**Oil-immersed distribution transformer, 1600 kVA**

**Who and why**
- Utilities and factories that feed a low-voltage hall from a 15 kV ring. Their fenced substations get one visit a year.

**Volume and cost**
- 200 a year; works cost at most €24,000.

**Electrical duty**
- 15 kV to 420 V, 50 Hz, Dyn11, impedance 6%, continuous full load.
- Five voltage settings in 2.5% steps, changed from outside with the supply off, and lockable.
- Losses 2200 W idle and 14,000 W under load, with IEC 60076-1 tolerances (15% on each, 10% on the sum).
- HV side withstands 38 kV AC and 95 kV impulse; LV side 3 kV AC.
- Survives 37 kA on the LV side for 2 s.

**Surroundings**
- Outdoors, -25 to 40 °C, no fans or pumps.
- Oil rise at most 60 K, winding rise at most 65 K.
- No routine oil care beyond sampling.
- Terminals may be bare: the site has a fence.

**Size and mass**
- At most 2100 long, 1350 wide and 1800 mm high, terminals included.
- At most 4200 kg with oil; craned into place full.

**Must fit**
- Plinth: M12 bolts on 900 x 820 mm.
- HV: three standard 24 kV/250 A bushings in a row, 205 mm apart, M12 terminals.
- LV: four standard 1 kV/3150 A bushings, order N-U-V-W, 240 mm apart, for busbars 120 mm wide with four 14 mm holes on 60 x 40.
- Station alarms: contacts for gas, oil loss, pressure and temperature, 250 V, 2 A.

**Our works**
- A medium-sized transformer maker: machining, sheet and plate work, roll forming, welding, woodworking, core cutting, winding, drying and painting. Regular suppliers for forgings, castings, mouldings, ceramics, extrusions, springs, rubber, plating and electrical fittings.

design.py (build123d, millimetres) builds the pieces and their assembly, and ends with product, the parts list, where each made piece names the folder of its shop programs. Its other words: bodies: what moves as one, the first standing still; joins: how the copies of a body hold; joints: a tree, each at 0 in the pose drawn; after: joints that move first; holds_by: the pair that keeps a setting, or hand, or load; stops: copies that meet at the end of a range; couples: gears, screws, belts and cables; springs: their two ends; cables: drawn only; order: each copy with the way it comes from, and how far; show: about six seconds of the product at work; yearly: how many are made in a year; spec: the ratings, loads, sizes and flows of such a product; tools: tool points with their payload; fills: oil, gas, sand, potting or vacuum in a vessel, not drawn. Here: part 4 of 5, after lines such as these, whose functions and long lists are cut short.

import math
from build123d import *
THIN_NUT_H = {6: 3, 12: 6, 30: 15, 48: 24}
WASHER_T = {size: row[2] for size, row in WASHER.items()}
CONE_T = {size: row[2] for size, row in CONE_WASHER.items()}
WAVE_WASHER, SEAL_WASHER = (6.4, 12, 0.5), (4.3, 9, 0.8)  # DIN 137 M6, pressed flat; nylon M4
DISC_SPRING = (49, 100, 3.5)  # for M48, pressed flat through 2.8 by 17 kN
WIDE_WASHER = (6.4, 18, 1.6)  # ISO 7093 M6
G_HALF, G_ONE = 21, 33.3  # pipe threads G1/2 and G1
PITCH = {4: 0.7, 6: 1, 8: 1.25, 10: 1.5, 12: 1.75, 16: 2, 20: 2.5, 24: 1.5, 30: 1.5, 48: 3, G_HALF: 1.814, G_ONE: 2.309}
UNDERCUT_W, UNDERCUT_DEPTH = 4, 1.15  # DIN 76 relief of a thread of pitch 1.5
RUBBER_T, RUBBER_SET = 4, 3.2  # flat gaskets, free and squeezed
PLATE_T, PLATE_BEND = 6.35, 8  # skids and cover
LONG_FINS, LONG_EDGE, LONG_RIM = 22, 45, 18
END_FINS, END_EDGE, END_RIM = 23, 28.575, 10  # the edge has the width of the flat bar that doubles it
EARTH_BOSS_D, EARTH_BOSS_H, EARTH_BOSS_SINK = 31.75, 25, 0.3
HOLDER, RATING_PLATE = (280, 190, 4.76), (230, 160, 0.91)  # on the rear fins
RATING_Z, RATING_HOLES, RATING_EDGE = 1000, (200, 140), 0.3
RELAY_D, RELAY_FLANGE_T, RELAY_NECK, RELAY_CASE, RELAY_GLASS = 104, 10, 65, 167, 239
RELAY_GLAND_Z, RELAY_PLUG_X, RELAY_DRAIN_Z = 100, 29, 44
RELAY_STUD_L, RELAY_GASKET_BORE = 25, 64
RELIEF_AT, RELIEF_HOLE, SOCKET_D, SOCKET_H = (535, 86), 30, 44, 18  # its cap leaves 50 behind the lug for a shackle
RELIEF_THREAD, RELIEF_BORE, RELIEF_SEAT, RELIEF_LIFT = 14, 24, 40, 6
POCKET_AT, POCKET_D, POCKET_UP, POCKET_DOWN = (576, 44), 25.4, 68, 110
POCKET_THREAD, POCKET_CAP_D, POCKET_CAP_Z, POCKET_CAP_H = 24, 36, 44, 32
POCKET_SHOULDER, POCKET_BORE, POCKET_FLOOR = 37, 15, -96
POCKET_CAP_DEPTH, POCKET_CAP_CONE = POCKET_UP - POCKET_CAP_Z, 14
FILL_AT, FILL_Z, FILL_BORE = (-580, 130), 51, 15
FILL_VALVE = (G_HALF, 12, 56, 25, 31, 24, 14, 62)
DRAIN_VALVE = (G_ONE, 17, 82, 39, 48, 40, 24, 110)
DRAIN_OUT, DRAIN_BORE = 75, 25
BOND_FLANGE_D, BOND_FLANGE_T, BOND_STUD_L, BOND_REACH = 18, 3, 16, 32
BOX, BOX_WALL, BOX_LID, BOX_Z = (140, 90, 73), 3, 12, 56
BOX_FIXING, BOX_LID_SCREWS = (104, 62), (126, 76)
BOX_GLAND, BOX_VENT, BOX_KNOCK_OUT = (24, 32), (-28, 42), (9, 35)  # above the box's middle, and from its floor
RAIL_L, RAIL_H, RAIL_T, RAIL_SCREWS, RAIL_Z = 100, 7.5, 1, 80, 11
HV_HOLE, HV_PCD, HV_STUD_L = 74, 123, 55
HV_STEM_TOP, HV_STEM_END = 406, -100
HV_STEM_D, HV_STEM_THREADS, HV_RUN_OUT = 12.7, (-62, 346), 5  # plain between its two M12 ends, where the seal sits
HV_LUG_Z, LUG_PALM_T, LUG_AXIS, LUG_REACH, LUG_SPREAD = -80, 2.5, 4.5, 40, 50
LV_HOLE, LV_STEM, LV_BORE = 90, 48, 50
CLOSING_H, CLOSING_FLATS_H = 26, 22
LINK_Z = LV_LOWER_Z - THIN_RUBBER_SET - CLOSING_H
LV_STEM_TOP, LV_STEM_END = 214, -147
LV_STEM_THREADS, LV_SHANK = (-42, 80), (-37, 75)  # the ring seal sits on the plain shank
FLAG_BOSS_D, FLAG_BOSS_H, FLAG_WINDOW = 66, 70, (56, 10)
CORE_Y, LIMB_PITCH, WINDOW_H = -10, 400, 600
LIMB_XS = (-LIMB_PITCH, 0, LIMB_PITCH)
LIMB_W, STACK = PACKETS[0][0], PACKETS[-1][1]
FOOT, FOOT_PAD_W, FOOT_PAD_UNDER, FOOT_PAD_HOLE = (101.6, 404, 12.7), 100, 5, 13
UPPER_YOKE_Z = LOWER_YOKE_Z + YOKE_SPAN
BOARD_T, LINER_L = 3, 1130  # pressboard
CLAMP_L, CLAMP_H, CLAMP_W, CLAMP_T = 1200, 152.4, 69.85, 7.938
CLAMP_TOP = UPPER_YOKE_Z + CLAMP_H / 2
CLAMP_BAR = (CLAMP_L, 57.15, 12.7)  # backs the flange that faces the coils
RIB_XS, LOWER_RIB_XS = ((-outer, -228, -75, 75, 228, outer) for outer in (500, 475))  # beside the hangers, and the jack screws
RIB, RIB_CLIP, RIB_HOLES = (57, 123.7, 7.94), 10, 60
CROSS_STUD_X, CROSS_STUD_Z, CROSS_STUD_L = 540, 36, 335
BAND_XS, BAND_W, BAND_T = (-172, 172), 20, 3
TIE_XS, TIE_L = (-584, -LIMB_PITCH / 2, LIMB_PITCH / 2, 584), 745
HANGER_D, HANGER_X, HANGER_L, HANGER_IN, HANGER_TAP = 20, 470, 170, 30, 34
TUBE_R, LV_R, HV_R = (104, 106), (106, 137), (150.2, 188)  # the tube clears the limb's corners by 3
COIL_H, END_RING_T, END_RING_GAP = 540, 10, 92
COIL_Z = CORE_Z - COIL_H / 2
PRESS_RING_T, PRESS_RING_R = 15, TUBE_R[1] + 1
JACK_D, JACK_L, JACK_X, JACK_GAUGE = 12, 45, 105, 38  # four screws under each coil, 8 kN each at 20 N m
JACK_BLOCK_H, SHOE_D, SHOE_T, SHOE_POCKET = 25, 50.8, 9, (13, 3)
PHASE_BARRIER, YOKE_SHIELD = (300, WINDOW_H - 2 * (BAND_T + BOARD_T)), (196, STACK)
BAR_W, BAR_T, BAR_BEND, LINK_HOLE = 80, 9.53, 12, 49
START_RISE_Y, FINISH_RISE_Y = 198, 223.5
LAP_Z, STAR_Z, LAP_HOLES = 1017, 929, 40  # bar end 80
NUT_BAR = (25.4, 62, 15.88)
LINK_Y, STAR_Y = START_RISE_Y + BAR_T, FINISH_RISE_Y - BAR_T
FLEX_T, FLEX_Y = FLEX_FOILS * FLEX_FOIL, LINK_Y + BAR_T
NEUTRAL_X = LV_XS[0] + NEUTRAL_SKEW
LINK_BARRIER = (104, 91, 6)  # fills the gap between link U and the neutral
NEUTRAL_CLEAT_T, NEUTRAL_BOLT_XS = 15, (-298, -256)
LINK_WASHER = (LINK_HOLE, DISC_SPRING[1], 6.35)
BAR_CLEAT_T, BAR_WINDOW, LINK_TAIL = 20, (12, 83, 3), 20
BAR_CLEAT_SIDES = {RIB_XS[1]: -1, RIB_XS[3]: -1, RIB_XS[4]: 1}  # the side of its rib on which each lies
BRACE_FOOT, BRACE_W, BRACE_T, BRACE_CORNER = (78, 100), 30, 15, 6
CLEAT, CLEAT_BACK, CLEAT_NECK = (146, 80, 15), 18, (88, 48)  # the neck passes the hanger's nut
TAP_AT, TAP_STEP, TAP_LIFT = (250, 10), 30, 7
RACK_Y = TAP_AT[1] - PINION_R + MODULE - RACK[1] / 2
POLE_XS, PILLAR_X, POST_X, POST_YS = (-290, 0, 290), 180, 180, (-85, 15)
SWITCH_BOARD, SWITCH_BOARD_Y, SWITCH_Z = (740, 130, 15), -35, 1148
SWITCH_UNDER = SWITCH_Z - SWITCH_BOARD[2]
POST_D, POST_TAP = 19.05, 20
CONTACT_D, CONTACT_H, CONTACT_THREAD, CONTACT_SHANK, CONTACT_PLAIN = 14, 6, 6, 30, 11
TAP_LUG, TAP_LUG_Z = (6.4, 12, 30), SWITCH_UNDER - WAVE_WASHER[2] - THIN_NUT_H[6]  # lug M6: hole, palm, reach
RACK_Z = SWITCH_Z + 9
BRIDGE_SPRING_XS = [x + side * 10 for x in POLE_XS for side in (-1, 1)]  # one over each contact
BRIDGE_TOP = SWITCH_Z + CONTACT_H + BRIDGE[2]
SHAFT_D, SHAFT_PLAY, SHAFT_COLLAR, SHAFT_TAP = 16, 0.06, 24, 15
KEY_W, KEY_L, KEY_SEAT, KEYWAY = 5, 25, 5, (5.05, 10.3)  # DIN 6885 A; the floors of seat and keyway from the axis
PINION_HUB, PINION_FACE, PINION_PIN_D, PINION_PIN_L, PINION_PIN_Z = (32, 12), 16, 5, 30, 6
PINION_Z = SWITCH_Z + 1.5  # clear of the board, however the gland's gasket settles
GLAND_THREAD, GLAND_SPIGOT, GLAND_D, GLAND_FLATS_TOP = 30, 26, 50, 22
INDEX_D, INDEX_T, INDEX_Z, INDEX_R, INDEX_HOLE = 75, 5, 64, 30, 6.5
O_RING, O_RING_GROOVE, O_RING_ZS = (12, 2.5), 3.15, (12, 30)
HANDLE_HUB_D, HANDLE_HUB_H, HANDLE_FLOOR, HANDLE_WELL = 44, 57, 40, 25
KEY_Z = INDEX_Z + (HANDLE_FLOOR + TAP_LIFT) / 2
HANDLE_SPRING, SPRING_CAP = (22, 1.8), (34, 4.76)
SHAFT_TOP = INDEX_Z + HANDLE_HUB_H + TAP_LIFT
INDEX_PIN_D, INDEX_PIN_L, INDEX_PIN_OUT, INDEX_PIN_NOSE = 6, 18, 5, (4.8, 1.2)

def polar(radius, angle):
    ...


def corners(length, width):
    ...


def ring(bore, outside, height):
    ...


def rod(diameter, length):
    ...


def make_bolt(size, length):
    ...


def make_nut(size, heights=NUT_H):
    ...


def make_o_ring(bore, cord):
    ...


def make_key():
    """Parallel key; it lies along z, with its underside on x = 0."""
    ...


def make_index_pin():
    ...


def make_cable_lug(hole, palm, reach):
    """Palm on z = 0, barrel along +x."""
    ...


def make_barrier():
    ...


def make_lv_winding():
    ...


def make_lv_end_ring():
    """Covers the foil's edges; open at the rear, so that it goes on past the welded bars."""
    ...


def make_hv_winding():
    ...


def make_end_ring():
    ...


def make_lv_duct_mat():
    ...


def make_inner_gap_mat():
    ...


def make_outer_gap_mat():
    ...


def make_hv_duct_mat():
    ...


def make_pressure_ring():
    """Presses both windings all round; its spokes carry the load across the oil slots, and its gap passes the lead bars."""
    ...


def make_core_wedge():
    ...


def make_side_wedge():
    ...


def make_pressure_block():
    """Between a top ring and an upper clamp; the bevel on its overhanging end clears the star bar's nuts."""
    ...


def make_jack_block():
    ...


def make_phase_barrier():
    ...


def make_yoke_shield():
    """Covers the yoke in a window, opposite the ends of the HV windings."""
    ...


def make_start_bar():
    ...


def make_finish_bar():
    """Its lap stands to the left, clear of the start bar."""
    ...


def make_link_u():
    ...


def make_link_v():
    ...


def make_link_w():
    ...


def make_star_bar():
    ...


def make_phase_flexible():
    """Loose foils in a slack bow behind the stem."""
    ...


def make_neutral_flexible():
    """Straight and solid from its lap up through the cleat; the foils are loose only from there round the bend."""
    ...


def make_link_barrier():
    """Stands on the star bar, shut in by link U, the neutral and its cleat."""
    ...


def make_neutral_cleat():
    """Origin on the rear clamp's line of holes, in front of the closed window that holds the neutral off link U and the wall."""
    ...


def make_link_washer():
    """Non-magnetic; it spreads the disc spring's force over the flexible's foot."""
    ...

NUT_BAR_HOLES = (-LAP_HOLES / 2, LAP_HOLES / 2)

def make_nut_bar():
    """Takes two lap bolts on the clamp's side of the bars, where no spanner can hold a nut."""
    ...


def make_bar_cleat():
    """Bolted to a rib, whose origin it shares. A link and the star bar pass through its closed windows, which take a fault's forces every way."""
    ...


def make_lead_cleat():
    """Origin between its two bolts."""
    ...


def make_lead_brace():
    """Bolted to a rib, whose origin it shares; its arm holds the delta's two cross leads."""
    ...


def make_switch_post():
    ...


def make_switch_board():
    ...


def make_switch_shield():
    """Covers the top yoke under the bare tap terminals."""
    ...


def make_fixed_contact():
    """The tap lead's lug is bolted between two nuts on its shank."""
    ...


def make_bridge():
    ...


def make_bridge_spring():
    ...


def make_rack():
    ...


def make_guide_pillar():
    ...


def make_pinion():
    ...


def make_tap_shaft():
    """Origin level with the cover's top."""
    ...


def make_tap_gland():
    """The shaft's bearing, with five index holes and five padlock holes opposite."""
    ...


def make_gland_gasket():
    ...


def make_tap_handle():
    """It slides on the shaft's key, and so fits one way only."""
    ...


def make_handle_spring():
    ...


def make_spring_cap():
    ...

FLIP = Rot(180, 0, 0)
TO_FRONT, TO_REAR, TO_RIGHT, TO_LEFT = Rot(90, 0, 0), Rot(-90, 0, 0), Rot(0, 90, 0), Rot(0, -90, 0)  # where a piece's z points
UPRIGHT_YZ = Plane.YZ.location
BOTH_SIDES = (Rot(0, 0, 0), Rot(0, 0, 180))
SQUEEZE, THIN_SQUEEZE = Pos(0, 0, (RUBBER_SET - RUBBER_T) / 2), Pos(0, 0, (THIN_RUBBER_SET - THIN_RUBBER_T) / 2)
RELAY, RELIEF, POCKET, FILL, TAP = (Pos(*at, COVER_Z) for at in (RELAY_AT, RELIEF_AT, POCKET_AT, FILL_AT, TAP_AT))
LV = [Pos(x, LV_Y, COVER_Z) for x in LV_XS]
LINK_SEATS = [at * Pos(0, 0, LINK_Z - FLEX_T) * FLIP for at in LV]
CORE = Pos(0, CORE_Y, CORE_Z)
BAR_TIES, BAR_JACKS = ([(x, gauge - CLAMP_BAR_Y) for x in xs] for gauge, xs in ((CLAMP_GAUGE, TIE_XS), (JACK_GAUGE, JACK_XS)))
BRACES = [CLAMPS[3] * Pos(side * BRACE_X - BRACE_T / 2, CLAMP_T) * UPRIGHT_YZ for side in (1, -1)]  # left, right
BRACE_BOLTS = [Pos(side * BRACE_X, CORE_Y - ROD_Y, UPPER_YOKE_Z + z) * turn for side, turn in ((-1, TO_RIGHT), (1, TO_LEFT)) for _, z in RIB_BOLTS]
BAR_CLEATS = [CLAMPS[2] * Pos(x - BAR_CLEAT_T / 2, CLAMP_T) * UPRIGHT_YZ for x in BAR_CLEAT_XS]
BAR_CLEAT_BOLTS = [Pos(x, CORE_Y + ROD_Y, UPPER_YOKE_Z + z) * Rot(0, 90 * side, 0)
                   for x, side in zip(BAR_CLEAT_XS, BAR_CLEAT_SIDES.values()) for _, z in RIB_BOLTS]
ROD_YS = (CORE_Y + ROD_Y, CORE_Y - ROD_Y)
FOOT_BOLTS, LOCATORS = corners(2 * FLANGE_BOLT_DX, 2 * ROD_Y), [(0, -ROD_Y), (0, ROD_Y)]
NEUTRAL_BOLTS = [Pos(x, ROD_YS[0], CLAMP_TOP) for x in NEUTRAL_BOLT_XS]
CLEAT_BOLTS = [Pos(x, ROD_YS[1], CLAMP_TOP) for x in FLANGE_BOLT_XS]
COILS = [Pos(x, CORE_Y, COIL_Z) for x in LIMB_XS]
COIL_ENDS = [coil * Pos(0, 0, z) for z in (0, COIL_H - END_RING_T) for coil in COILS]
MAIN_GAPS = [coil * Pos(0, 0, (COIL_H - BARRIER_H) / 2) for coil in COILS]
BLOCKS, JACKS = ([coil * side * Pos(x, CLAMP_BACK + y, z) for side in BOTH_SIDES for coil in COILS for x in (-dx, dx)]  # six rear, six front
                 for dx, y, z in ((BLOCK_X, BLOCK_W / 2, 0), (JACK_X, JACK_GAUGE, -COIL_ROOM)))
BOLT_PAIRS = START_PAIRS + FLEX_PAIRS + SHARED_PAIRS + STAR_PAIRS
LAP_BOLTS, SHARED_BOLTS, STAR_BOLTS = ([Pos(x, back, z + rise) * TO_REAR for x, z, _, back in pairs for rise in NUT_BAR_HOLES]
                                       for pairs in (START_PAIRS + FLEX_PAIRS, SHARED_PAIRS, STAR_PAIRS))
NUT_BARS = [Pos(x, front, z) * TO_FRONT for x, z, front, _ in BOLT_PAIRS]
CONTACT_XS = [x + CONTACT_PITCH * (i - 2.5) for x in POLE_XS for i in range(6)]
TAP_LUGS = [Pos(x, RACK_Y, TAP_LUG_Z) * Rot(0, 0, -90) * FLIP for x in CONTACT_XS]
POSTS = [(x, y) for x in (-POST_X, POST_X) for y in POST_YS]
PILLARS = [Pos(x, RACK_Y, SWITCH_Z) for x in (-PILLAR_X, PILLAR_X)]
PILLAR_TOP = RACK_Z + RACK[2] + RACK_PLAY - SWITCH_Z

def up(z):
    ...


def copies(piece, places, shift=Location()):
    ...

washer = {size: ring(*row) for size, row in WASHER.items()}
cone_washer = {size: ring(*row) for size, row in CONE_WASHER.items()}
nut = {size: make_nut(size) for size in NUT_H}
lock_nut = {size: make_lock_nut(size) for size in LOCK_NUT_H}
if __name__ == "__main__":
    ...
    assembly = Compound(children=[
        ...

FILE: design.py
        *copies(make_core_wedge(), [coil * side for coil in COILS for side in BOTH_SIDES], Pos(0, STACK / 2)),  # Core wedge
        *copies(make_side_wedge(), [coil * side for coil in COILS for side in BOTH_SIDES], Rot(0, 0, 90) * Pos(0, LIMB_W / 2)),  # Side wedge
        *copies(make_lv_winding(), COILS, up(END_RING_T)),  # LV winding
        *copies(make_lv_end_ring(), COIL_ENDS),  # LV end ring
        *copies(make_lv_duct_mat(), COILS, up(END_RING_T)),  # LV duct mat
        *copies(make_inner_gap_mat(), MAIN_GAPS),  # Inner gap mat
        *copies(make_barrier(), MAIN_GAPS),  # Barrier
        *copies(make_outer_gap_mat(), MAIN_GAPS),  # Outer gap mat
        *copies(make_hv_winding(), COILS, up(END_RING_T)),  # HV winding
        *copies(make_end_ring(), COIL_ENDS),  # End ring
        *copies(make_hv_duct_mat(), COILS, up(END_RING_T)),  # HV duct mat
        *copies(make_pressure_ring(), [coil * up(z) for z in (-PRESS_RING_T, COIL_H) for coil in COILS]),  # Pressure ring
        *copies(make_jack_block(), BLOCKS, up(-PRESS_RING_T - JACK_BLOCK_H)),  # Jack block
        *copies(make_pressure_block(), BLOCKS, up(COIL_H + PRESS_RING_T)),  # Pressure block
        *copies(make_phase_barrier(), [CORE * side for side in BOTH_SIDES], Pos(HV_R[1], 0) * UPRIGHT_YZ),  # Phase barrier
        *copies(make_yoke_shield(), [CORE * Pos(x, 0, z - BOARD_T / 2) for z, x in corners(PHASE_BARRIER[1] + BOARD_T, LIMB_PITCH)]),  # Yoke shield
        Pos(0, RACK_Y, UPPER_YOKE_Z + LIMB_W / 2 + BAND_T) * make_switch_shield(),  # Switch shield-1
        # bars and cleats
        *copies(make_start_bar(), [Pos(x, 0, COIL_Z) for x in LIMB_XS]),  # Start bar
        *copies(make_finish_bar(), [Pos(x, 0, COIL_Z) for x in LIMB_XS]),  # Finish bar
        Pos(0, STAR_Y, STAR_Z) * TO_REAR * make_star_bar(),  # Star bar-1
        Pos(LIMB_XS[0], LINK_Y, LAP_Z) * TO_REAR * make_link_u(),  # Link U-1
        Pos(LIMB_XS[1], LINK_Y, LAP_Z) * TO_REAR * make_link_v(),  # Link V-1
        Pos(LIMB_XS[2], LINK_Y, LAP_Z) * TO_REAR * make_link_w(),  # Link W-1
        LV[0] * up(LINK_Z) * make_neutral_flexible(),  # Neutral flexible-1
        *copies(make_phase_flexible(), LV[1:], up(LINK_Z)),  # Phase flexible
        *copies(make_link_washer(), LINK_SEATS),  # Link washer
        *copies(ring(*DISC_SPRING), LINK_SEATS, up(LINK_WASHER[2])),  # Link spring washer
        *copies(make_nut(48, THIN_NUT_H), [at * up(z) for z in (0, THIN_NUT_H[48]) for at in LINK_SEATS], up(LINK_WASHER[2] + DISC_SPRING[2])),  # Link nut
        *copies(cone_washer[12], LAP_BOLTS + SHARED_BOLTS + STAR_BOLTS),  # Lap washer
        *copies(make_bolt(12, 40), LAP_BOLTS, up(CONE_T[12])),  # Lap bolt
        *copies(make_bolt(12, 50), SHARED_BOLTS, up(CONE_T[12])),  # Long lap bolt
        *copies(make_bolt(12, 35), STAR_BOLTS, up(CONE_T[12])),  # Star bolt
        *copies(make_nut_bar(), NUT_BARS),  # Nut bar
        *copies(make_bar_cleat(), BAR_CLEATS),  # Bar cleat
        *copies(washer[8], BAR_CLEAT_BOLTS, up(BAR_CLEAT_T / 2)),  # Bar cleat washer
        *copies(make_bolt(8, 45), BAR_CLEAT_BOLTS, FLIP * up(BAR_CLEAT_T / 2 + RIB[2])),  # Bar cleat bolt
        *copies(lock_nut[8], BAR_CLEAT_BOLTS, up(BAR_CLEAT_T / 2 + WASHER_T[8])),  # Bar cleat nut
        Pos(NEUTRAL_X, FLEX_Y, STAR_Z + (BAR_W + LINK_BARRIER[1]) / 2) * TO_REAR * make_link_barrier(),  # Link barrier-1
        Pos(NEUTRAL_X, ROD_YS[0], CLAMP_TOP) * make_neutral_cleat(),  # Neutral cleat-1
        *copies(washer[10], NEUTRAL_BOLTS, up(NEUTRAL_CLEAT_T)),  # Neutral cleat washer
        *copies(make_bolt(10, 40), NEUTRAL_BOLTS, up(NEUTRAL_CLEAT_T + WASHER_T[10])),  # Neutral cleat bolt
        *copies(lock_nut[10], NEUTRAL_BOLTS, up(-CLAMP_T) * FLIP),  # Neutral cleat nut
        *copies(make_lead_cleat(), [Pos(x, ROD_YS[1], CLAMP_TOP - CLAMP_T - CLEAT[2]) for x in LIMB_XS]),  # Lead cleat
        *copies(make_bolt(10, 40), CLEAT_BOLTS),  # Cleat bolt
        *copies(washer[10], CLEAT_BOLTS, up(-CLAMP_T - CLEAT[2]) * FLIP),  # Cleat washer
        *copies(lock_nut[10], CLEAT_BOLTS, up(-CLAMP_T - CLEAT[2] - WASHER_T[10]) * FLIP),  # Cleat nut
        *copies(make_lead_brace(), BRACES),  # Lead brace
        *copies(make_bolt(8, 40), BRACE_BOLTS, up(BRACE_T / 2 + RIB[2])),  # Brace bolt
        *copies(washer[8], BRACE_BOLTS, FLIP * up(BRACE_T / 2)),  # Brace washer
        *copies(lock_nut[8], BRACE_BOLTS, FLIP * up(BRACE_T / 2 + WASHER_T[8])),  # Brace nut
        # tap switch
        *copies(make_switch_post(), [Pos(x, y, SWITCH_Z) for x, y in POSTS]),  # Switch post
        Pos(0, SWITCH_BOARD_Y, SWITCH_UNDER) * make_switch_board(),  # Switch board-1
        *copies(cone_washer[8], [Pos(x, y, SWITCH_UNDER) for x, y in POSTS], FLIP),  # Post washer
        *copies(make_bolt(8, 30), [Pos(x, y, SWITCH_UNDER - CONE_T[8]) for x, y in POSTS], FLIP),  # Post bolt
        *copies(make_fixed_contact(), [Pos(x, RACK_Y, SWITCH_Z) for x in CONTACT_XS]),  # Fixed contact
        *copies(ring(*WAVE_WASHER), [Pos(x, RACK_Y, SWITCH_UNDER) for x in CONTACT_XS], FLIP),  # Contact washer
        *copies(make_nut(6, THIN_NUT_H), TAP_LUGS, FLIP),  # Contact nut
        *copies(make_cable_lug(*TAP_LUG), TAP_LUGS),  # Tap lug
        *copies(cone_washer[6], TAP_LUGS, up(LUG_PALM_T)),  # Terminal washer
        *copies(nut[6], TAP_LUGS, up(LUG_PALM_T + CONE_T[6])),  # Terminal nut
        *copies(make_guide_pillar(), PILLARS),  # Guide pillar
        *copies(ring(*WIDE_WASHER), [at * up(z) for z in (PILLAR_TOP, -SWITCH_BOARD[2] - WIDE_WASHER[2]) for at in PILLARS]),  # Guide washer
        *copies(make_bolt(6, 65), PILLARS, up(PILLAR_TOP + WIDE_WASHER[2])),  # Guide bolt
        *copies(lock_nut[6], PILLARS, up(-SWITCH_BOARD[2] - WIDE_WASHER[2]) * FLIP),  # Guide nut
        Pos(0, RACK_Y, RACK_Z) * make_rack(),  # Rack-1
        *copies(make_bridge(), [Pos(x, RACK_Y, SWITCH_Z + CONTACT_H) for x in POLE_XS]),  # Bridge
        *copies(make_bridge_spring(), [Pos(x, RACK_Y, BRIDGE_TOP) for x in BRIDGE_SPRING_XS]),  # Bridge spring
        Pos(*TAP_AT, PINION_Z) * make_pinion(),  # Pinion-1
        Pos(*TAP_AT, PINION_Z + PINION_PIN_Z) * TO_REAR * up(-PINION_PIN_L / 2) * rod(PINION_PIN_D, PINION_PIN_L),  # Pinion pin-1
        TAP * make_tap_shaft(),  # Tap shaft-1
        TAP * Pos(KEY_SEAT, 0, KEY_Z) * make_key(),  # Handle key-1
        *copies(make_o_ring(*O_RING), [TAP * up(z) for z in O_RING_ZS]),  # Shaft seal
        TAP * SQUEEZE * make_gland_gasket(),  # Gland gasket-1
        TAP * make_tap_gland(),  # Tap gland-1
        TAP * up(-PLATE_T) * FLIP * make_nut(30, THIN_NUT_H),  # Gland nut-1
        TAP * up(INDEX_Z) * make_tap_handle(),  # Tap handle-1
        TAP * Pos(0, INDEX_R, INDEX_Z - INDEX_PIN_OUT) * make_index_pin(),  # Index pin-1
        TAP * up(INDEX_Z + HANDLE_FLOOR) * make_handle_spring(),  # Handle spring-1
        TAP * up(SHAFT_TOP) * make_spring_cap(),  # Spring cap-1
        TAP * up(SHAFT_TOP + SPRING_CAP[1]) * make_bolt(6, 16),  # Cap screw-1
    ])


# ================================================================ product
PAINT, ZINC, GLAZE, PAPER, WOOD = "#8f948b paint", "zinc steel", "#33282c glaze", "#b98d57 plastic", "beech"
STEEL, STAINLESS, BRASS, COPPER, NBR = "mild steel S235", "stainless steel 304", "brass C360", "copper ETP", "rubber NBR"
ALUMINIUM, CAST_BRASS, LAMINATE = "aluminium 6061-T6", "brass CC754S", "phenolic laminate"
PRESSBOARD, THICK_PRESSBOARD, DENSE_WOOD = "pressboard", "laminated pressboard", "densified wood"
CORE_STEEL, FOIL_PACK = "grain-oriented electrical steel", "laminated busbar copper"
STRONG_STEEL = "structural steel S355"
MADE = [  # material, finish, pieces
    (STEEL, PAINT, ["Floor", "Skid", "Tub front", "Tub rear", "Tub end", "Long belt", "End belt", "Header plate", "Header cap", "Long fin bar", "End fin bar",
                    "Long frame angle", "End frame angle", "Long gasket stop", "End gasket stop", "Plate holder", "Cover",
                    "Hanger beam", "Cover rib", "Lug web", "End rib", "Box bracket", "Thermometer pocket", "Switch post",
                    "Foot", "Yoke clamp", "Clamp bar", "Clamp rib", "Locating pin", "Header strip", "Cover corner"]),
    (STRONG_STEEL, PAINT, ["Long wall", "End wall", "Lifting lug"]),
    (STAINLESS, PAINT, ["LV plate"]),
    (STEEL, "steel", ["Fin stay"]),
    (STEEL, ZINC, ["Clamp ring", "Horn eye", "Lower horn", "Upper horn", "Nut bar", "Jack shoe"]),
    (STAINLESS, "stainless steel", ["Earth boss", "Rating plate", "Tap shaft", "Spring cap", "Handle spring", "Bridge spring", "Link washer"]),
    (NBR, "black rubber", ["Cover gasket", "Relay gasket", "HV gasket", "HV seal", "LV flange gasket", "LV inner gasket",
                           "LV flat gasket", "Gland gasket", "Core mount"]),
    ("porcelain", GLAZE, ["HV porcelain", "LV porcelain", "LV lower porcelain"]),
    (BRASS, "brass", ["Pocket cap", "HV stem", "Stem collar", "HV cap", "LV washer", "LV collar", "Guide pillar", "Tap gland"]),
    (BRASS, "tin", ["Closing piece"]),
    (CAST_BRASS, "brass", ["Flag"]),
    (ALUMINIUM, "aluminium", ["Pressure piece"]),
    (ALUMINIUM, "#c0283c paint", ["Tap handle"]),
    (COPPER, "copper", ["LV stem", "Start bar", "Finish bar", "Star bar", "Link U", "Link V", "Link W", "Core earth strap"]),
    (FOIL_PACK, "copper", ["Phase flexible", "Neutral flexible"]),
    (COPPER, "silver", ["Bridge", "Fixed contact"]),
    (CORE_STEEL, "steel", ["Yoke", "Top yoke", "Outer limb", "Centre limb"]),
    ("copper winding", "copper", ["LV winding", "HV winding"]),
    ("insulation winding", PAPER, ["Core tube", "Barrier", "Rod sleeve", "Stem sleeve", "Yoke band",
                                   "LV duct mat", "Inner gap mat", "Outer gap mat", "HV duct mat"]),
    (PRESSBOARD, PAPER, ["Clamp liner", "Phase barrier", "Yoke shield", "Switch shield", "Stem cushion", "Link barrier"]),
    (THICK_PRESSBOARD, PAPER, ["End ring", "LV end ring", "Pressure ring"]),
    (DENSE_WOOD, WOOD, ["Foot pad", "Core wedge", "Side wedge", "Pressure block", "Jack block", "Lead cleat", "Lead brace", "Bar cleat", "Neutral cleat"]),
    (LAMINATE, "#6b3f22 plastic", ["Switch board", "Rack", "Pinion"]),
]
STANDARD = {
    "ISO4017 M6x16": ["Cap screw"], "ISO4017 M6x65": ["Guide bolt"], "ISO4017 M8x30": ["Post bolt"], "ISO4017 M8x40": ["Brace bolt"],
    "ISO4017 M8x45": ["Bar cleat bolt"], "ISO4017 M10x25": ["Strap bolt"], "ISO4017 M10x40": ["Cleat bolt", "Neutral cleat bolt"],
    "ISO4017 M10x45": ["Cover bolt"], "ISO4017 M10x50": ["Foot bolt"], "ISO4017 M10x65": ["Flag bolt"],
    "ISO4017 M12x25": ["Earth bolt"], "ISO4017 M12x35": ["Star bolt"], "ISO4017 M12x40": ["Lap bolt"], "ISO4017 M12x50": ["Long lap bolt"],
    "ISO7045 M4x6": ["Rating screw"], "ISO7045 M4x8": ["Rail screw"], "ISO7045 M4x12": ["Box screw"], "ISO7045 M4x16": ["Lid screw"],
    "ISO4032 M4": ["Box nut"], "ISO4032 M8": ["Bond nut", "Relay nut"], "ISO4032 M10": ["Cover nut", "Ring nut", "Flag nut"],
    f"ISO4017 M{JACK_D}x{JACK_L}": ["Jack screw"], f"ISO4035 M{JACK_D}": ["Jack nut"], f"ISO4032 M{HANGER_D}": ["Hanger nut", "Beam nut"],
    "ISO7040 M6": ["Guide nut"], "ISO7040 M8": ["Brace nut", "Bar cleat nut"], "ISO7040 M10": ["Strap nut", "Cleat nut", "Neutral cleat nut"],
    "ISO7040 M16": ["Cross nut", "Tie nut"], "DIN137 M6": ["Contact washer"], "NYLON M4": ["Box seal washer"],
    "ISO7089 M8": ["Relay washer", "Brace washer", "Bar cleat washer"],
    "ISO7089 M10": ["Cover washer", "Ring washer", "Strap washer", "Cleat washer", "Neutral cleat washer"],
    "ISO7089 M16": ["Cross washer", "Tie washer"], f"ISO7089 M{HANGER_D}": ["Hanger washer"],
    f"ROD M16x{CROSS_STUD_L}": ["Cross stud"], f"ROD M16x{TIE_L}": ["Tie rod"], f"ROD M{HANGER_D}x{HANGER_L} 8.8": ["Hanger"],
    "ORING 12x2.5": ["Shaft seal", "HV ring seal"], "ORING 47x6": ["LV ring seal"], "GLAND M16": ["Cable gland"],
}
STANDARD_BRASS = {"HV nut": "ISO4032 M12", "HV washer": "ISO7089 M12", "LV nut": "ISO4032 M48x3", "Link nut": "ISO4035 M48x3",
                  "Contact nut": "ISO4035 M6", "Terminal nut": "ISO4032 M6", "Gland nut": "ISO4035 M30x1.5"}
RELAY_UNIT = "protection relay for sealed transformers: gas, level, pressure, two thermostats, contacts 250 V 2 A"
RELIEF_UNIT, FILL_UNIT, DRAIN_UNIT = "pressure relief valve G1, 0.35 bar", "ball valve G1/2 with lever", "ball valve G1 with lever"
BOX_UNIT = "die-cast junction box 140 x 90 x 73, IP65"
UNITS = {  # what is bought, material, finish
    "Relay case": (RELAY_UNIT, "aluminium A356", "#a0a2a8 paint"), "Relay glass": (RELAY_UNIT, "glass", "clear"),
    "Relay float": (RELAY_UNIT, "PA6", "#e0b81e plastic"), "Relay plug": (RELAY_UNIT, BRASS, "nickel"),
    "Relay column": (RELAY_UNIT, "aluminium A356", PAINT), "Relay cock": (RELAY_UNIT, BRASS, "nickel"),
    "Relief valve": (RELIEF_UNIT, BRASS, "brass"), "Relief cap": (RELIEF_UNIT, "PA6", "#c0283c plastic"),
    "Fill valve": (FILL_UNIT, BRASS, "nickel"), "Fill lever": (FILL_UNIT, STAINLESS, "#3f4aa0 paint"),
    "Drain valve": (DRAIN_UNIT, BRASS, "nickel"), "Drain lever": (DRAIN_UNIT, STAINLESS, "#3f4aa0 paint"),
    "Fill plug": ("pipe plug G1/2", STEEL, "black paint"), "Drain plug": ("pipe plug G1", STEEL, "black paint"),
    "Fill nipple": ("weld nipple G1/2", STEEL, PAINT), "Drain nipple": ("weld nipple G1", STEEL, PAINT), "Relief socket": ("weld socket G1", STEEL, PAINT),
    "HV stud": (f"weld stud M10 x {HV_STUD_L}", STAINLESS, "stainless steel"), "Relay stud": (f"weld stud M8 x {RELAY_STUD_L}", STAINLESS, "stainless steel"),
    "Bond stud": (f"earthing weld stud M8 x {BOND_STUD_L} with flange", STAINLESS, "stainless steel"),
    "HV lug": ("cable lug 16 mm2 M12", COPPER, "tin"), "Bond lug": ("cable lug 16 mm2 M8", COPPER, "tin"),
    "Tap lug": ("cable lug 16 mm2 M6", COPPER, "tin"),
    "Terminal box": (BOX_UNIT, "aluminium A380", "#8e90a2 paint"), "Box lid": (BOX_UNIT, "aluminium A380", "#8e90a2 paint"),
    "Vent plug": ("enclosure vent plug M8", "PA6", "black plastic"), "DIN rail": ("DIN rail 35 x 7.5", STEEL, ZINC),
    "Terminal strip": ("rail terminals 2.5 mm2, eight way and earth, with fuse 2 A", "PA6", "grey plastic"),
    **{f"{name} washer": (f"conical spring washer DIN 6796 M{size}", "spring steel", "blackened steel")
       for name, size in (("Lap", 12), ("Lug", 12), ("Foot", 10), ("Post", 8), ("Terminal", 6))},
    **{f"{name} washer": (f"stainless conical spring washer DIN 6796 M{size}", "stainless spring steel 301", "stainless steel")
       for name, size in (("Earth", 12), ("Flag", 10), ("Bond", 8))},
    "Guide washer": ("large washer ISO 7093 M6", STEEL, ZINC),
    "Link spring washer": ("stainless conical spring washer M48, 100 x 49 x 3.5", "stainless spring steel 301", "stainless steel"),
    "Handle key": (f"parallel key DIN 6885 A {KEY_W} x {KEY_W} x {KEY_L}", STAINLESS, "stainless steel"),
    "Pinion pin": (f"spring pin ISO 8752 {PINION_PIN_D} x {PINION_PIN_L}", "spring steel", "blackened steel"),
    "Index pin": (f"spring pin ISO 8752 {INDEX_PIN_D} x {INDEX_PIN_L}", "stainless spring steel 301", "stainless steel"),
    "Instruction card": ("laminated card A4", "PET", "#ecebee plastic"), "Report sleeve": ("document sleeve A4", "PET", "#d3c5e6 plastic"),
}


def thread(male, diameter, start, end, place=Location(), fine=None):
    """From start to end along the z of a place in the piece."""
    first, last = (tuple((place * up(z)).position) for z in (start, end))
    return {"male": male, "d": diameter, "pitch": fine or PITCH[diameter], "from": first, "to": last}


def valve_threads(valve):
    size, depth, length = valve[:3]
    return [thread(False, size, end * length / 2, end * (length / 2 - depth)) for end in (-1, 1)]


FILL_SEAT, DRAIN_SEAT = FILL_Z - FILL_VALVE[2] / 2, DRAIN_OUT - DRAIN_VALVE[2] / 2

THREADS = {
    "Earth boss": [thread(False, 12, 0, EARTH_BOSS_H)],
    "Plate holder": [thread(False, 4, 0, HOLDER[2], Pos(x, y)) for x, y in corners(*RATING_HOLES)],
    "Hanger beam": [thread(False, HANGER_D, 0, HANGER_TAP, Pos(0, y)) for y in ROD_YS],
    "Clamp bar": [thread(False, JACK_D, 0, CLAMP_BAR[2], Pos(x, y)) for x, y in BAR_JACKS],
    "Foot": [thread(False, 10, 0, FOOT[2], Pos(x, y)) for x, y in FOOT_BOLTS],
    "Nut bar": [thread(False, 12, 0, NUT_BAR[2], Pos(0, y)) for y in NUT_BAR_HOLES],
    "Switch post": [thread(False, 8, 0, POST_TAP)],
    "Thermometer pocket": [thread(True, POCKET_THREAD, POCKET_UP, POCKET_SHOULDER + UNDERCUT_W)],
    "Pocket cap": [thread(False, POCKET_THREAD, 0, POCKET_CAP_DEPTH - UNDERCUT_W)],
    "HV stem": [thread(True, 12, *ends) for ends in zip((HV_STEM_END, HV_STEM_TOP), HV_STEM_THREADS)],
    "LV stem": [thread(True, LV_STEM, *ends) for ends in zip((LV_STEM_END, LV_STEM_TOP), LV_STEM_THREADS)],
    "Closing piece": [thread(False, LV_STEM, 0, CLOSING_H)],
    "Flag": [thread(False, LV_STEM, 0, FLAG_BOSS_H)],
    "Fixed contact": [thread(True, CONTACT_THREAD, -CONTACT_SHANK, -CONTACT_PLAIN)],
    "Tap gland": [thread(True, GLAND_THREAD, -GLAND_SPIGOT, RUBBER_SET - UNDERCUT_W)],
    "Tap shaft": [thread(False, 6, SHAFT_TOP, SHAFT_TOP - SHAFT_TAP)],
    "HV stud": [thread(True, 10, HV_STUD_L, 20)],
    "Relay stud": [thread(True, 8, RELAY_STUD_L, 6)],
    "Bond stud": [thread(True, 8, BOND_STUD_L, BOND_FLANGE_T)],
    "Fill nipple": [thread(True, G_HALF, FILL_SEAT + FILL_VALVE[1], FILL_SEAT - 4)],
    "Drain nipple": [thread(True, G_ONE, DRAIN_SEAT + DRAIN_VALVE[1], DRAIN_SEAT - 4)],
    "Fill valve": valve_threads(FILL_VALVE),
    "Drain valve": valve_threads(DRAIN_VALVE),
    "Fill plug": [thread(True, G_HALF, 0, 2 - FILL_VALVE[1])],
    "Drain plug": [thread(True, G_ONE, 0, 2 - DRAIN_VALVE[1])],
    "Relief socket": [thread(False, G_ONE, SOCKET_H, 0)],
    "Relief valve": [thread(True, G_ONE, 0, -RELIEF_THREAD)],
    "Relay case": [thread(False, 16, 0, -12, Pos(RELAY_D / 2 + 1, 0, RELAY_GLAND_Z) * TO_RIGHT, fine=1.5)],
    "Vent plug": [thread(True, 8, 0, -6, fine=1)],
    "Terminal box": [*[thread(False, 4, 0, -14, Pos(x, y, BOX[2] - BOX_LID)) for x, y in corners(*BOX_LID_SCREWS)],
                     *[thread(False, 4, 0, -9, Pos(side * RAIL_SCREWS / 2, 0, RAIL_Z)) for side in (-1, 1)],
                     thread(False, 16, 0, -8, Pos(BOX[0] / 2, *BOX_GLAND) * TO_RIGHT, fine=1.5),
                     thread(False, 8, 0, -BOX_WALL, Pos(-BOX[0] / 2, *BOX_VENT) * TO_LEFT, fine=1)],
}

PIECES = {name: {"folder": name.lower().replace(" ", "_"), "material": material, "finish": finish} for material, finish, names in MADE for name in names}
PIECES |= {name: {"bought": size} for size, names in STANDARD.items() for name in names}
PIECES |= {name: {"bought": size, "material": BRASS, "finish": "brass"} for name, size in STANDARD_BRASS.items()}
PIECES |= {name: {"bought": unit, "material": material, "finish": finish} for name, (unit, material, finish) in UNITS.items()}
for piece_name, piece_threads in THREADS.items():
    PIECES[piece_name]["threads"] = piece_threads
PIECES["Shaft seal"]["material"] = "rubber FKM"
PIECES["HV ring seal"]["material"] = PIECES["LV ring seal"]["material"] = NBR
PIECES["Relay case"]["grams"], PIECES["Relay float"]["grams"] = 1400, 40  # both are hollow


def some(name, *numbers):
    return [f"{name}-{number}" for number in numbers]


def run(name, count, first=1):
    return some(name, *range(first, first + count))


def joined(names, others, how):
    return [[name, other, how] for name in names for other in others]


def paired(names, others, how):
    return [[name, other, how] for name, other in zip(names, others)]


def ribs(clamp):
    return run("Clamp rib", len(RIB_XS), (clamp - 1) * len(RIB_XS) + 1)


STAYS = {"Long wall-1": run("Fin stay", LONG_FINS), "Long wall-2": run("Fin stay", LONG_FINS, LONG_FINS + 1),
         "End wall-1": run("Fin stay", END_FINS, 2 * LONG_FINS + 1), "End wall-2": run("Fin stay", END_FINS, 2 * LONG_FINS + END_FINS + 1)}
WEDGED_LIMBS = [*some("Outer limb", 2, 2), *some("Centre limb", 1, 1), *some("Outer limb", 1, 1)]
HEADER_WALLS = [(2, 1), (2, 2), (1, 1), (1, 2)]  # long wall and end wall of each header
JOINS = [
    # fins: one unbroken resistance seam through both faces and the stay, rolled by two wheels that reach between the fins
    *[join for wall, stays in STAYS.items() for join in joined(stays, [wall], "weld")],
    # tank: MIG fillet and lap welds, oil tight
    *joined([*run("Skid", 2), *run("Locating pin", 4), "Tub front-1", "Tub rear-1", *run("Tub end", 2)], ["Floor-1"], "weld"),
    *joined(run("Tub end", 2), ["Tub front-1", "Tub rear-1"], "weld"),
    *paired(run("Long belt", 2) + run("End belt", 2), ["Tub rear-1", "Tub front-1", *run("Tub end", 2)], "weld"),
    *joined(run("Long belt", 2), run("Tub end", 2), "weld"),
    *joined([*run("Earth boss", 2), "Drain nipple-1"], ["Tub rear-1"], "weld"),
    *paired(run("Long wall", 2) * 2, ["Tub rear-1", "Tub front-1", *run("Long frame angle", 2)], "weld"),
    *paired(run("End wall", 2) * 2, run("Tub end", 2) + run("End frame angle", 2), "weld"),
    *joined(run("Long frame angle", 2), run("End frame angle", 2), "weld"),
    *[join for k, (long, end) in enumerate(HEADER_WALLS, 1) for join in
      joined(some("Header plate", k), [f"Long wall-{long}", f"End wall-{end}"], "weld")
      + joined(some("Header strip", k), [f"End wall-{end}"], "weld")
      + joined([f"Header plate-{k}", f"End wall-{end}"], run("Header cap", 2, 2 * k - 1), "weld")],
    *paired(run("Header cap", 8), ["Tub front-1", *some("Long frame angle", 2, 2), "Tub front-1",
                                   "Long frame angle-1", *some("Tub rear", 1, 1), "Long frame angle-1"], "weld"),
    *paired(run("Long fin bar", 4), some("Long wall", 1, 1, 2, 2), "weld"),
    *paired(run("End fin bar", 4), some("End wall", 1, 1, 2, 2), "weld"),
    *paired(run("Long gasket stop", 2) + run("End gasket stop", 2), run("Long frame angle", 2) + run("End frame angle", 2), "weld"),
    ["Plate holder-1", "Long wall-1", "weld"], ["Bond stud-2", "End frame angle-2", "weld"],
    *joined(["Instruction card-1", "Report sleeve-1"], ["Long wall-2"], "glue"),  # held by adhesive tape
    # cover: fillet welds and drawn-arc studs
    *joined(["Cover-1"], [*run("Lifting lug", 2), *run("Hanger beam", 2), *run("Switch post", 4), *run("HV stud", 12), *run("Relay stud", 4),
                          "Bond stud-1", "Relief socket-1", "Fill nipple-1", "Thermometer pocket-1", "Box bracket-1", "LV plate-1",
                          *run("Cover rib", 2), *run("Lug web", 2), *run("End rib", 2), *run("Cover corner", 4)], "weld"),
    *joined(run("Cover rib", 2), run("Hanger beam", 2), "weld"),
    *paired(run("Lug web", 2) * 2, run("Hanger beam", 2) + run("End rib", 2), "weld"),
    *paired(run("Lower horn", 3) + run("Upper horn", 3), run("Horn eye", 6), "weld"),
    *paired(run("Stem collar", 3), run("HV stem", 3), "solder"),  # silver-brazed by torch
    *paired(run("Closing piece", 4), run("LV stem", 4), "solder"),  # soft solder in the thread, which carries the load
    *paired(run("Flag", 4), run("LV stem", 4), "clamp"),
    *paired(run("Clamp bar", 4), run("Yoke clamp", 4), "weld"),
    *[join for k in range(1, 5) for join in joined(ribs(k), [f"Yoke clamp-{k}", f"Clamp bar-{k}"], "weld")],
    ["Terminal strip-1", "DIN rail-1", "snap"], ["Index pin-1", "Tap handle-1", "press"], ["Pinion pin-1", "Tap shaft-1", "press"],
    ["Handle key-1", "Tap shaft-1", "press"],
    *paired(run("Core mount", 4), some("Yoke clamp", 1, 1, 2, 2), "glue"), *paired(run("Rod sleeve", 8), run("Tie rod", 8), "glue"),
    *paired(run("Yoke band", 4), [*some("Yoke", 1, 1), *some("Top yoke", 1, 1)], "glue"),  # the tape's resin cures in the drying oven
    # coils: foil TIG-welded to its bars, resin-dotted paper baked
    *paired(run("Start bar", 3) + run("Finish bar", 3), run("LV winding", 3) * 2, "weld"),
    *paired(run("Core tube", 3), run("LV winding", 3), "glue"),
    *paired(run("LV end ring", 6), run("LV winding", 3) * 2, "glue"),
    *paired(run("End ring", 6), run("HV winding", 3) * 2, "glue"),
    *paired(run("Phase barrier", 2), some("HV winding", 2, 2), "glue"),
    *paired(run("Core wedge", 6) + run("Side wedge", 6), WEDGED_LIMBS * 2, "glue"),
    *paired(run("Yoke shield", 4), run("Yoke band", 4), "glue"), *joined(["Switch shield-1"], run("Yoke band", 2, 3), "glue"),
    *paired(run("LV duct mat", 3) + run("Inner gap mat", 3), run("LV winding", 3) * 2, "glue"),
    *paired(run("Inner gap mat", 3) + run("Outer gap mat", 3), run("Barrier", 3) * 2, "glue"),
    *paired(run("Outer gap mat", 3) + run("HV duct mat", 3), run("HV winding", 3) * 2, "glue"),
    *paired(run("Pressure ring", 6) * 2, run("End ring", 6) + run("LV end ring", 6), "glue"),
    *paired(run("Jack block", 12), some("Pressure ring", 1, 1, 2, 2, 3, 3) * 2, "glue"), *paired(run("Jack shoe", 12), run("Jack block", 12), "glue"),
    *paired(run("Pressure block", 12), some("Pressure ring", 4, 4, 5, 5, 6, 6) * 2, "glue"), ["Link barrier-1", "Link U-1", "glue"],
]

ABOVE, BELOW, FRONT, REAR, LEFT, RIGHT = (0, 0, 1), (0, 0, -1), (0, -1, 0), (0, 1, 0), (-1, 0, 0), (1, 0, 0)


def put(names, way=None, travel=0):
    step = {"put": [names] if isinstance(names, str) else names}
    return step | {"from": way, "travel": travel} if way else step


def lead_in(names, *path):
    return {"put": names, "path": path}


def group(name, steps, way, travel):
    return [{"group": name, "steps": steps}, put("@" + name, way, travel)]


def into_channel(name, rear, front, lift):
    """Fasteners that go sideways into the rear and front clamps, then along their axis."""
    return [lead_in(some(name, *numbers), (0, 0, lift), (0, side * 200, 0)) for numbers, side in ((rear, 1), (front, -1))]


def wall_group(wall, outward, travel):
    """The stays go into the fins from the oil side, and are welded while the wall lies alone."""
    return group(f"stayed {wall}", [put(wall), put(STAYS[wall], tuple(-way for way in outward), 200)], outward, travel)


def coil_steps(k):
    """Built outward on a split mandrel; the core tube takes the mandrel's place."""
    # windings, mats and barrier are wound on one another, not slid on
    outward = (f"LV duct mat-{k}", f"LV end ring-{k}", f"Inner gap mat-{k}", f"Barrier-{k}", f"Outer gap mat-{k}", f"End ring-{k + 3}",
               f"HV winding-{k}", f"HV duct mat-{k}", f"End ring-{k}", f"Core tube-{k}", f"Pressure ring-{k}")
    return [put(f"Start bar-{k}"), put(f"LV winding-{k}", BELOW, 560), lead_in(some("Finish bar", k), (0, 0, -4), (0, 250, 0)),
            put(f"LV end ring-{k + 3}", ABOVE, 220), *[put(names, BELOW, 560) for names in outward], put(f"Pressure ring-{k + 3}", FRONT, 500)]


def jack_steps(k, side):
    """The lock nut is run onto its screw, which then goes up through the clamp bar."""
    screw = {"group": f"jack {k}", "steps": [put(f"Jack screw-{k}"), put(f"Jack nut-{k}", ABOVE, 40)]}
    return [screw, lead_in([f"@jack {k}"], (0, 0, -35), (0, side * 200, 0))]


def clamp_group(k, open_side, way, travel):
    return group(f"clamp {k}", [put(f"Yoke clamp-{k}"), put(f"Clamp bar-{k}", open_side, 80), put(ribs(k), open_side, 80)], way, travel)


def clamp_steps(level):
    """Liners, clamps and cross studs of the lower (0) or upper (1) yoke."""
    rear, front, stud = 2 * level + 1, 2 * level + 2, 4 * level + 1
    return [put(f"Clamp liner-{rear}", RIGHT, 1200), put(f"Clamp liner-{front}", FRONT, 200),
            *clamp_group(rear, REAR, RIGHT, 1300), *clamp_group(front, FRONT, FRONT, 200), put(run("Cross stud", 4, stud), FRONT, 450),
            *[lead_in(run(name, 2, stud + skip + pair), (0, side * 35, 0), (end * 150, 0, 0))
              for name in ("Cross washer", "Cross nut") for skip, side in ((0, 1), (8, -1)) for pair, end in ((0, -1), (2, 1))]]


def wound_bands(first):
    return {"put": run("Yoke band", 2, first), "in_place": "wound"}


def horn_group(name, k, eye):
    return group(f"{name} {k}", [put(f"Horn eye-{eye}"), put(f"{name}-{k}", FRONT, 30)], ABOVE, 150)


def hv_steps(k):
    nuts, washers = some("HV nut", *range(k, 16, 3)), some("HV washer", k, k + 3)
    return [put(f"HV stem-{k}"), put(f"Stem collar-{k}", ABOVE, 140), put(f"Stem cushion-{k}", ABOVE, 140), put(f"HV porcelain-{k}", ABOVE, 480),
            put(f"HV seal-{k}", ABOVE, 100), *group(f"HV cap {k}", [put(f"HV cap-{k}"), put(f"HV ring seal-{k}", ABOVE, 20)], ABOVE, 100),
            *horn_group("Upper horn", k, k + 3),
            *[put(name, ABOVE, 80) for name in (*nuts[:2], *washers, nuts[2])],
            put(f"Stem sleeve-{k}", BELOW, 400), put(nuts[3], BELOW, 60), put(f"Clamp ring-{k}", BELOW, 160),
            *[put(f"Pressure piece-{4 * k - 3 + i}", way, 80) for i, way in enumerate((FRONT, RIGHT, REAR, LEFT))]]


def bar_steps():
    """Star bar and links slide lengthwise through the cleats; the nut bars are taped to the copper until their bolts are in."""
    behind_start = [lead_in([f"Nut bar-{k}"], (0, -15, 0), (min(LIMB_XS, key=lambda limb: abs(limb - x)) - BAR_W / 2 - 16 - x, 0, 0), (0, 150, 0))
                    for k, (x, _, front, _) in sorted(enumerate(BOLT_PAIRS, 1), key=lambda pair: pair[1], reverse=True) if front == START_RISE_Y]
    return [put("Star bar-1", RIGHT, 1150), lead_in(run("Nut bar", 8, 12), (0, 0, 75), (0, 100, 0)),
            put(run("Lap washer", 12, 23), REAR, 60), put(run("Star bolt", 12), REAR, 80), *behind_start,
            lead_in(["Link V-1"], (-120, 0, 0), (0, 100, 0)), lead_in(["Link U-1"], (-200, 0, 0), (0, 100, 0)), lead_in(["Link W-1"], (40, 0, 0), (0, 100, 0)),
            put(run("Lap washer", 10), REAR, 60), put(run("Lap bolt", 10), REAR, 80), put(run("Nut bar", 5, 6), ABOVE, 130), put("Link barrier-1", REAR, 60)]


TANK_STEPS = [
    put("Floor-1"), put(run("Skid", 2), BELOW, 30), put(run("Locating pin", 4), ABOVE, 30),
    put(["Tub front-1", "Tub rear-1"], ABOVE, 30), put(run("Tub end", 2), ABOVE, 200),
    put(run("Long belt", 2) + run("End belt", 2), ABOVE, 100), put([*run("Earth boss", 2), "Drain nipple-1"], REAR, 40),
    *wall_group("Long wall-1", REAR, 80), *wall_group("Long wall-2", FRONT, 80), *wall_group("End wall-1", RIGHT, 40), *wall_group("End wall-2", LEFT, 40),
    put(run("Header plate", 4) + run("Header strip", 4), ABOVE, 950), put(run("Long frame angle", 2), ABOVE, 40), put(run("End frame angle", 2), ABOVE, 90),
    put(run("Header cap", 4), FRONT, 350), put(run("Header cap", 4, 5), REAR, 350),
    put(run("Long fin bar", 2), REAR, 30), put(run("Long fin bar", 2, 3), FRONT, 30),
    put(run("End fin bar", 2), RIGHT, 30), put(run("End fin bar", 2, 3), LEFT, 30),
    put(run("Long gasket stop", 2) + run("End gasket stop", 2), ABOVE, 30), put("Plate holder-1", REAR, 30), put("Bond stud-2", LEFT, 350),
    put("Rating plate-1", REAR, 30), put(run("Rating screw", 4), REAR, 30),
    put(run("Earth washer", 2), REAR, 350), put(run("Earth bolt", 2), REAR, 350),
    put(["Drain valve-1", "Drain lever-1"], REAR, 350), put("Drain plug-1", REAR, 300),
]
SWITCH_STEPS = [
    put("Switch board-1"), put(run("Fixed contact", 18), ABOVE, 40), put(run("Contact washer", 18), BELOW, 30), put(run("Contact nut", 18), BELOW, 30),
    *[put(run(name, 18), BELOW, 30) for name in ("Tap lug", "Terminal washer", "Terminal nut")],
    put(run("Guide pillar", 2), ABOVE, 30), put(run("Bridge", 3), ABOVE, 40), put(run("Bridge spring", 6), ABOVE, 40), put("Rack-1", ABOVE, 40),
    put(run("Guide washer", 2), ABOVE, 20), put(run("Guide bolt", 2), ABOVE, 70), put(run("Guide washer", 2, 3), BELOW, 30), put(run("Guide nut", 2), BELOW, 30),
]
COVER_STEPS = [
    put("Cover-1"), put(["LV plate-1", *run("Cover corner", 4)], ABOVE, 30), put(run("Hanger beam", 2) + run("Switch post", 4), BELOW, 50),
    put(run("Cover rib", 2) + run("Lug web", 2), BELOW, 80), put(run("End rib", 2), BELOW, 80), put("Thermometer pocket-1", ABOVE, 130),
    put([*run("HV stud", 12), *run("Relay stud", 4), "Bond stud-1", "Relief socket-1", "Fill nipple-1"], ABOVE, 90),
    put([*run("Lifting lug", 2), "Box bracket-1"], ABOVE, 90),
    # tap switch
    put("Gland gasket-1", ABOVE, 120), put("Tap gland-1", ABOVE, 140), put("Gland nut-1", BELOW, 120),
    *group("tap shaft", [put("Tap shaft-1"), put(run("Shaft seal", 2), ABOVE, 110), put("Pinion-1", BELOW, 60), put("Pinion pin-1", REAR, 70)], BELOW, 230),
    put("Handle key-1", RIGHT, 30), *group("tap handle", [put("Tap handle-1"), put("Index pin-1", BELOW, 30)], ABOVE, 60),
    put("Handle spring-1", ABOVE, 50), put("Spring cap-1", ABOVE, 30), put("Cap screw-1", ABOVE, 30),
    *group("tap switch", SWITCH_STEPS, BELOW, 100), put(run("Post washer", 4), BELOW, 40), put(run("Post bolt", 4), BELOW, 50),
    # LV bushings
    put(run("LV flange gasket", 4), ABOVE, 120), put(run("LV porcelain", 4), ABOVE, 150),
    *[put(run(name, 4), BELOW, 120) for name in ("LV inner gasket", "LV lower porcelain", "LV flat gasket")],
    *[step for k in range(1, 5) for step in group(f"LV stem {k}", [put(f"LV stem-{k}"), put(f"Closing piece-{k}", BELOW, 70)], BELOW, 340)],
    put(run("LV flat gasket", 4, 5), ABOVE, 180),
    *[put(run(name, 4), ABOVE, 180) for name in ("LV washer", "LV ring seal", "LV collar", "LV nut", "Flag")],
    *[lead_in(names, (side * 75, 0, 0), (0, 0, 220)) for names, side in
      ((run("Flag washer", 8), -1), (run("Flag bolt", 8), -1), (run("Flag washer", 8, 9), 1), (run("Flag nut", 8), 1))],
    # HV bushings
    put(run("HV gasket", 3), ABOVE, 370),
    *[step for k in (1, 2, 3) for step in group(f"HV bushing {k}", hv_steps(k), ABOVE, 530)],
    *[step for k in (1, 2, 3) for step in (horn_group("Lower horn", k, k)[0], lead_in([f"@Lower horn {k}"], (0, 0, 25), (0, -150, 0)))],
    *[lead_in(some(name, *range(i, 13, 4)), (0, 0, 25), (*polar(reach, angle), 0), (0, 0, 360))
      for name in ("Ring washer", "Ring nut") for i, reach, angle in ((1, 50, -45), (2, 40, 0), (3, 40, 90), (4, 40, 180))],
    put(some("HV lug", 2, 4, 6), BELOW, 60), put(some("HV lug", 1, 3, 5), BELOW, 60), put(run("Lug washer", 3), BELOW, 60), put(run("HV nut", 3, 13), BELOW, 60),
    put(run("Hanger", 4), BELOW, 120), put(run("Beam nut", 4), BELOW, 150), put(run("Hanger nut", 4), BELOW, 80), put(run("Hanger washer", 4), BELOW, 80),
    put(["Neutral flexible-1", *run("Phase flexible", 3)], BELOW, 160),
    *[put(run(name, 4, first), BELOW, 260) for name, first in (("Link washer", 1), ("Link spring washer", 1), ("Link nut", 1), ("Link nut", 5))],
]
ACTIVE_STEPS = [
    # limbs and yokes are interleaved sheet by sheet, not set in as blocks
    put("Yoke-1"), put([*run("Outer limb", 2), "Centre limb-1"], ABOVE, 220), *clamp_steps(0), wound_bands(1),
    put(run("Foot pad", 2), BELOW, 50), put(run("Foot", 2), BELOW, 30),
    *into_channel("Foot washer", (2, 4, 6, 8), (1, 3, 5, 7), 10), *into_channel("Foot bolt", (2, 4, 6, 8), (1, 3, 5, 7), 60),
    *[step for k in range(1, 13) for step in jack_steps(k, 1 if k <= 6 else -1)],
    put(run("Jack shoe", 12), ABOVE, 850), put(run("Jack block", 12) + run("Yoke shield", 2), ABOVE, 850),
    *[step for k in (1, 2, 3) for step in group(f"coil {k}", coil_steps(k), ABOVE, 800)],
    put(run("Core wedge", 6) + run("Side wedge", 6), ABOVE, 800), put("Top yoke-1", ABOVE, 220),
    put(run("Pressure block", 6), ABOVE, 220), put("Core earth strap-1", ABOVE, 120), *clamp_steps(1),
    put("Neutral cleat-1", ABOVE, 60), put(run("Neutral cleat washer", 2), ABOVE, 60), put(run("Neutral cleat bolt", 2), ABOVE, 80),
    lead_in(run("Neutral cleat nut", 2), (0, 0, -20), (0, 200, 0)),
    put(run("Bar cleat", 3), REAR, 120),
    *[lead_in(run(name, 2, 2 * k + 1), (side * out, 0, 0), (0, 0, 25), (0, 120, 0))
      for name, outs in (("Bar cleat bolt", (-48, -48, -48)), ("Bar cleat washer", (19, 105, 19)), ("Bar cleat nut", (19, 105, 19)))
      for k, (side, out) in enumerate(zip(BAR_CLEAT_SIDES.values(), outs))],
    wound_bands(3), put(run("Yoke shield", 2, 3), FRONT, 420), put(run("Phase barrier", 2), FRONT, 420), put("Switch shield-1", ABOVE, 30),
    put(run("Pressure block", 6, 7), FRONT, 120),
    put(run("Rod sleeve", 4), REAR, 120), put(run("Rod sleeve", 4, 5), FRONT, 120), put(run("Tie rod", 8), ABOVE, 880),
    *[step for name in ("Tie washer", "Tie nut") for step in
      into_channel(name, range(1, 5), range(5, 9), -35) + into_channel(name, range(9, 13), range(13, 17), 35)],
    put(run("Lead brace", 2), FRONT, 120),
    *[lead_in(run(name, 2, first), (side * out, 0, 0), (0, -120, 0))
      for name, out in (("Brace bolt", -45), ("Brace washer", 20), ("Brace nut", 20)) for first, side in ((1, -1), (3, 1))],
    put(run("Lead cleat", 3), FRONT, 100), put(run("Cleat bolt", 6), ABOVE, 80),
    *[lead_in(run(name, 6), (0, 0, -30), (0, -150, 0)) for name in ("Cleat washer", "Cleat nut")],
    put("Strap washer-1", ABOVE, 120), put("Strap bolt-1", ABOVE, 140), lead_in(["Strap nut-1"], (0, 0, -18), (0, 200, 0)),
    *bar_steps(), *group("cover", COVER_STEPS, ABOVE, 340),
    # the hanger nuts are tightened in a stand that has the tank's pins and corner bolt holes
    *[step for name in ("Hanger washer", "Hanger nut") for step in into_channel(name, (5, 7), (6, 8), -45)],
    put(run("Lap washer", 12, 11) + run("Lap washer", 4, 35), REAR, 60),
    put(run("Lap bolt", 10, 11) + run("Long lap bolt", 2) + run("Star bolt", 4, 13), REAR, 80),
    # before and after drying, the jack screws are drawn up in step with the tie nuts, so that the yokes' joints stay shut, and locked
    put(run("Core mount", 4), BELOW, 60),
]
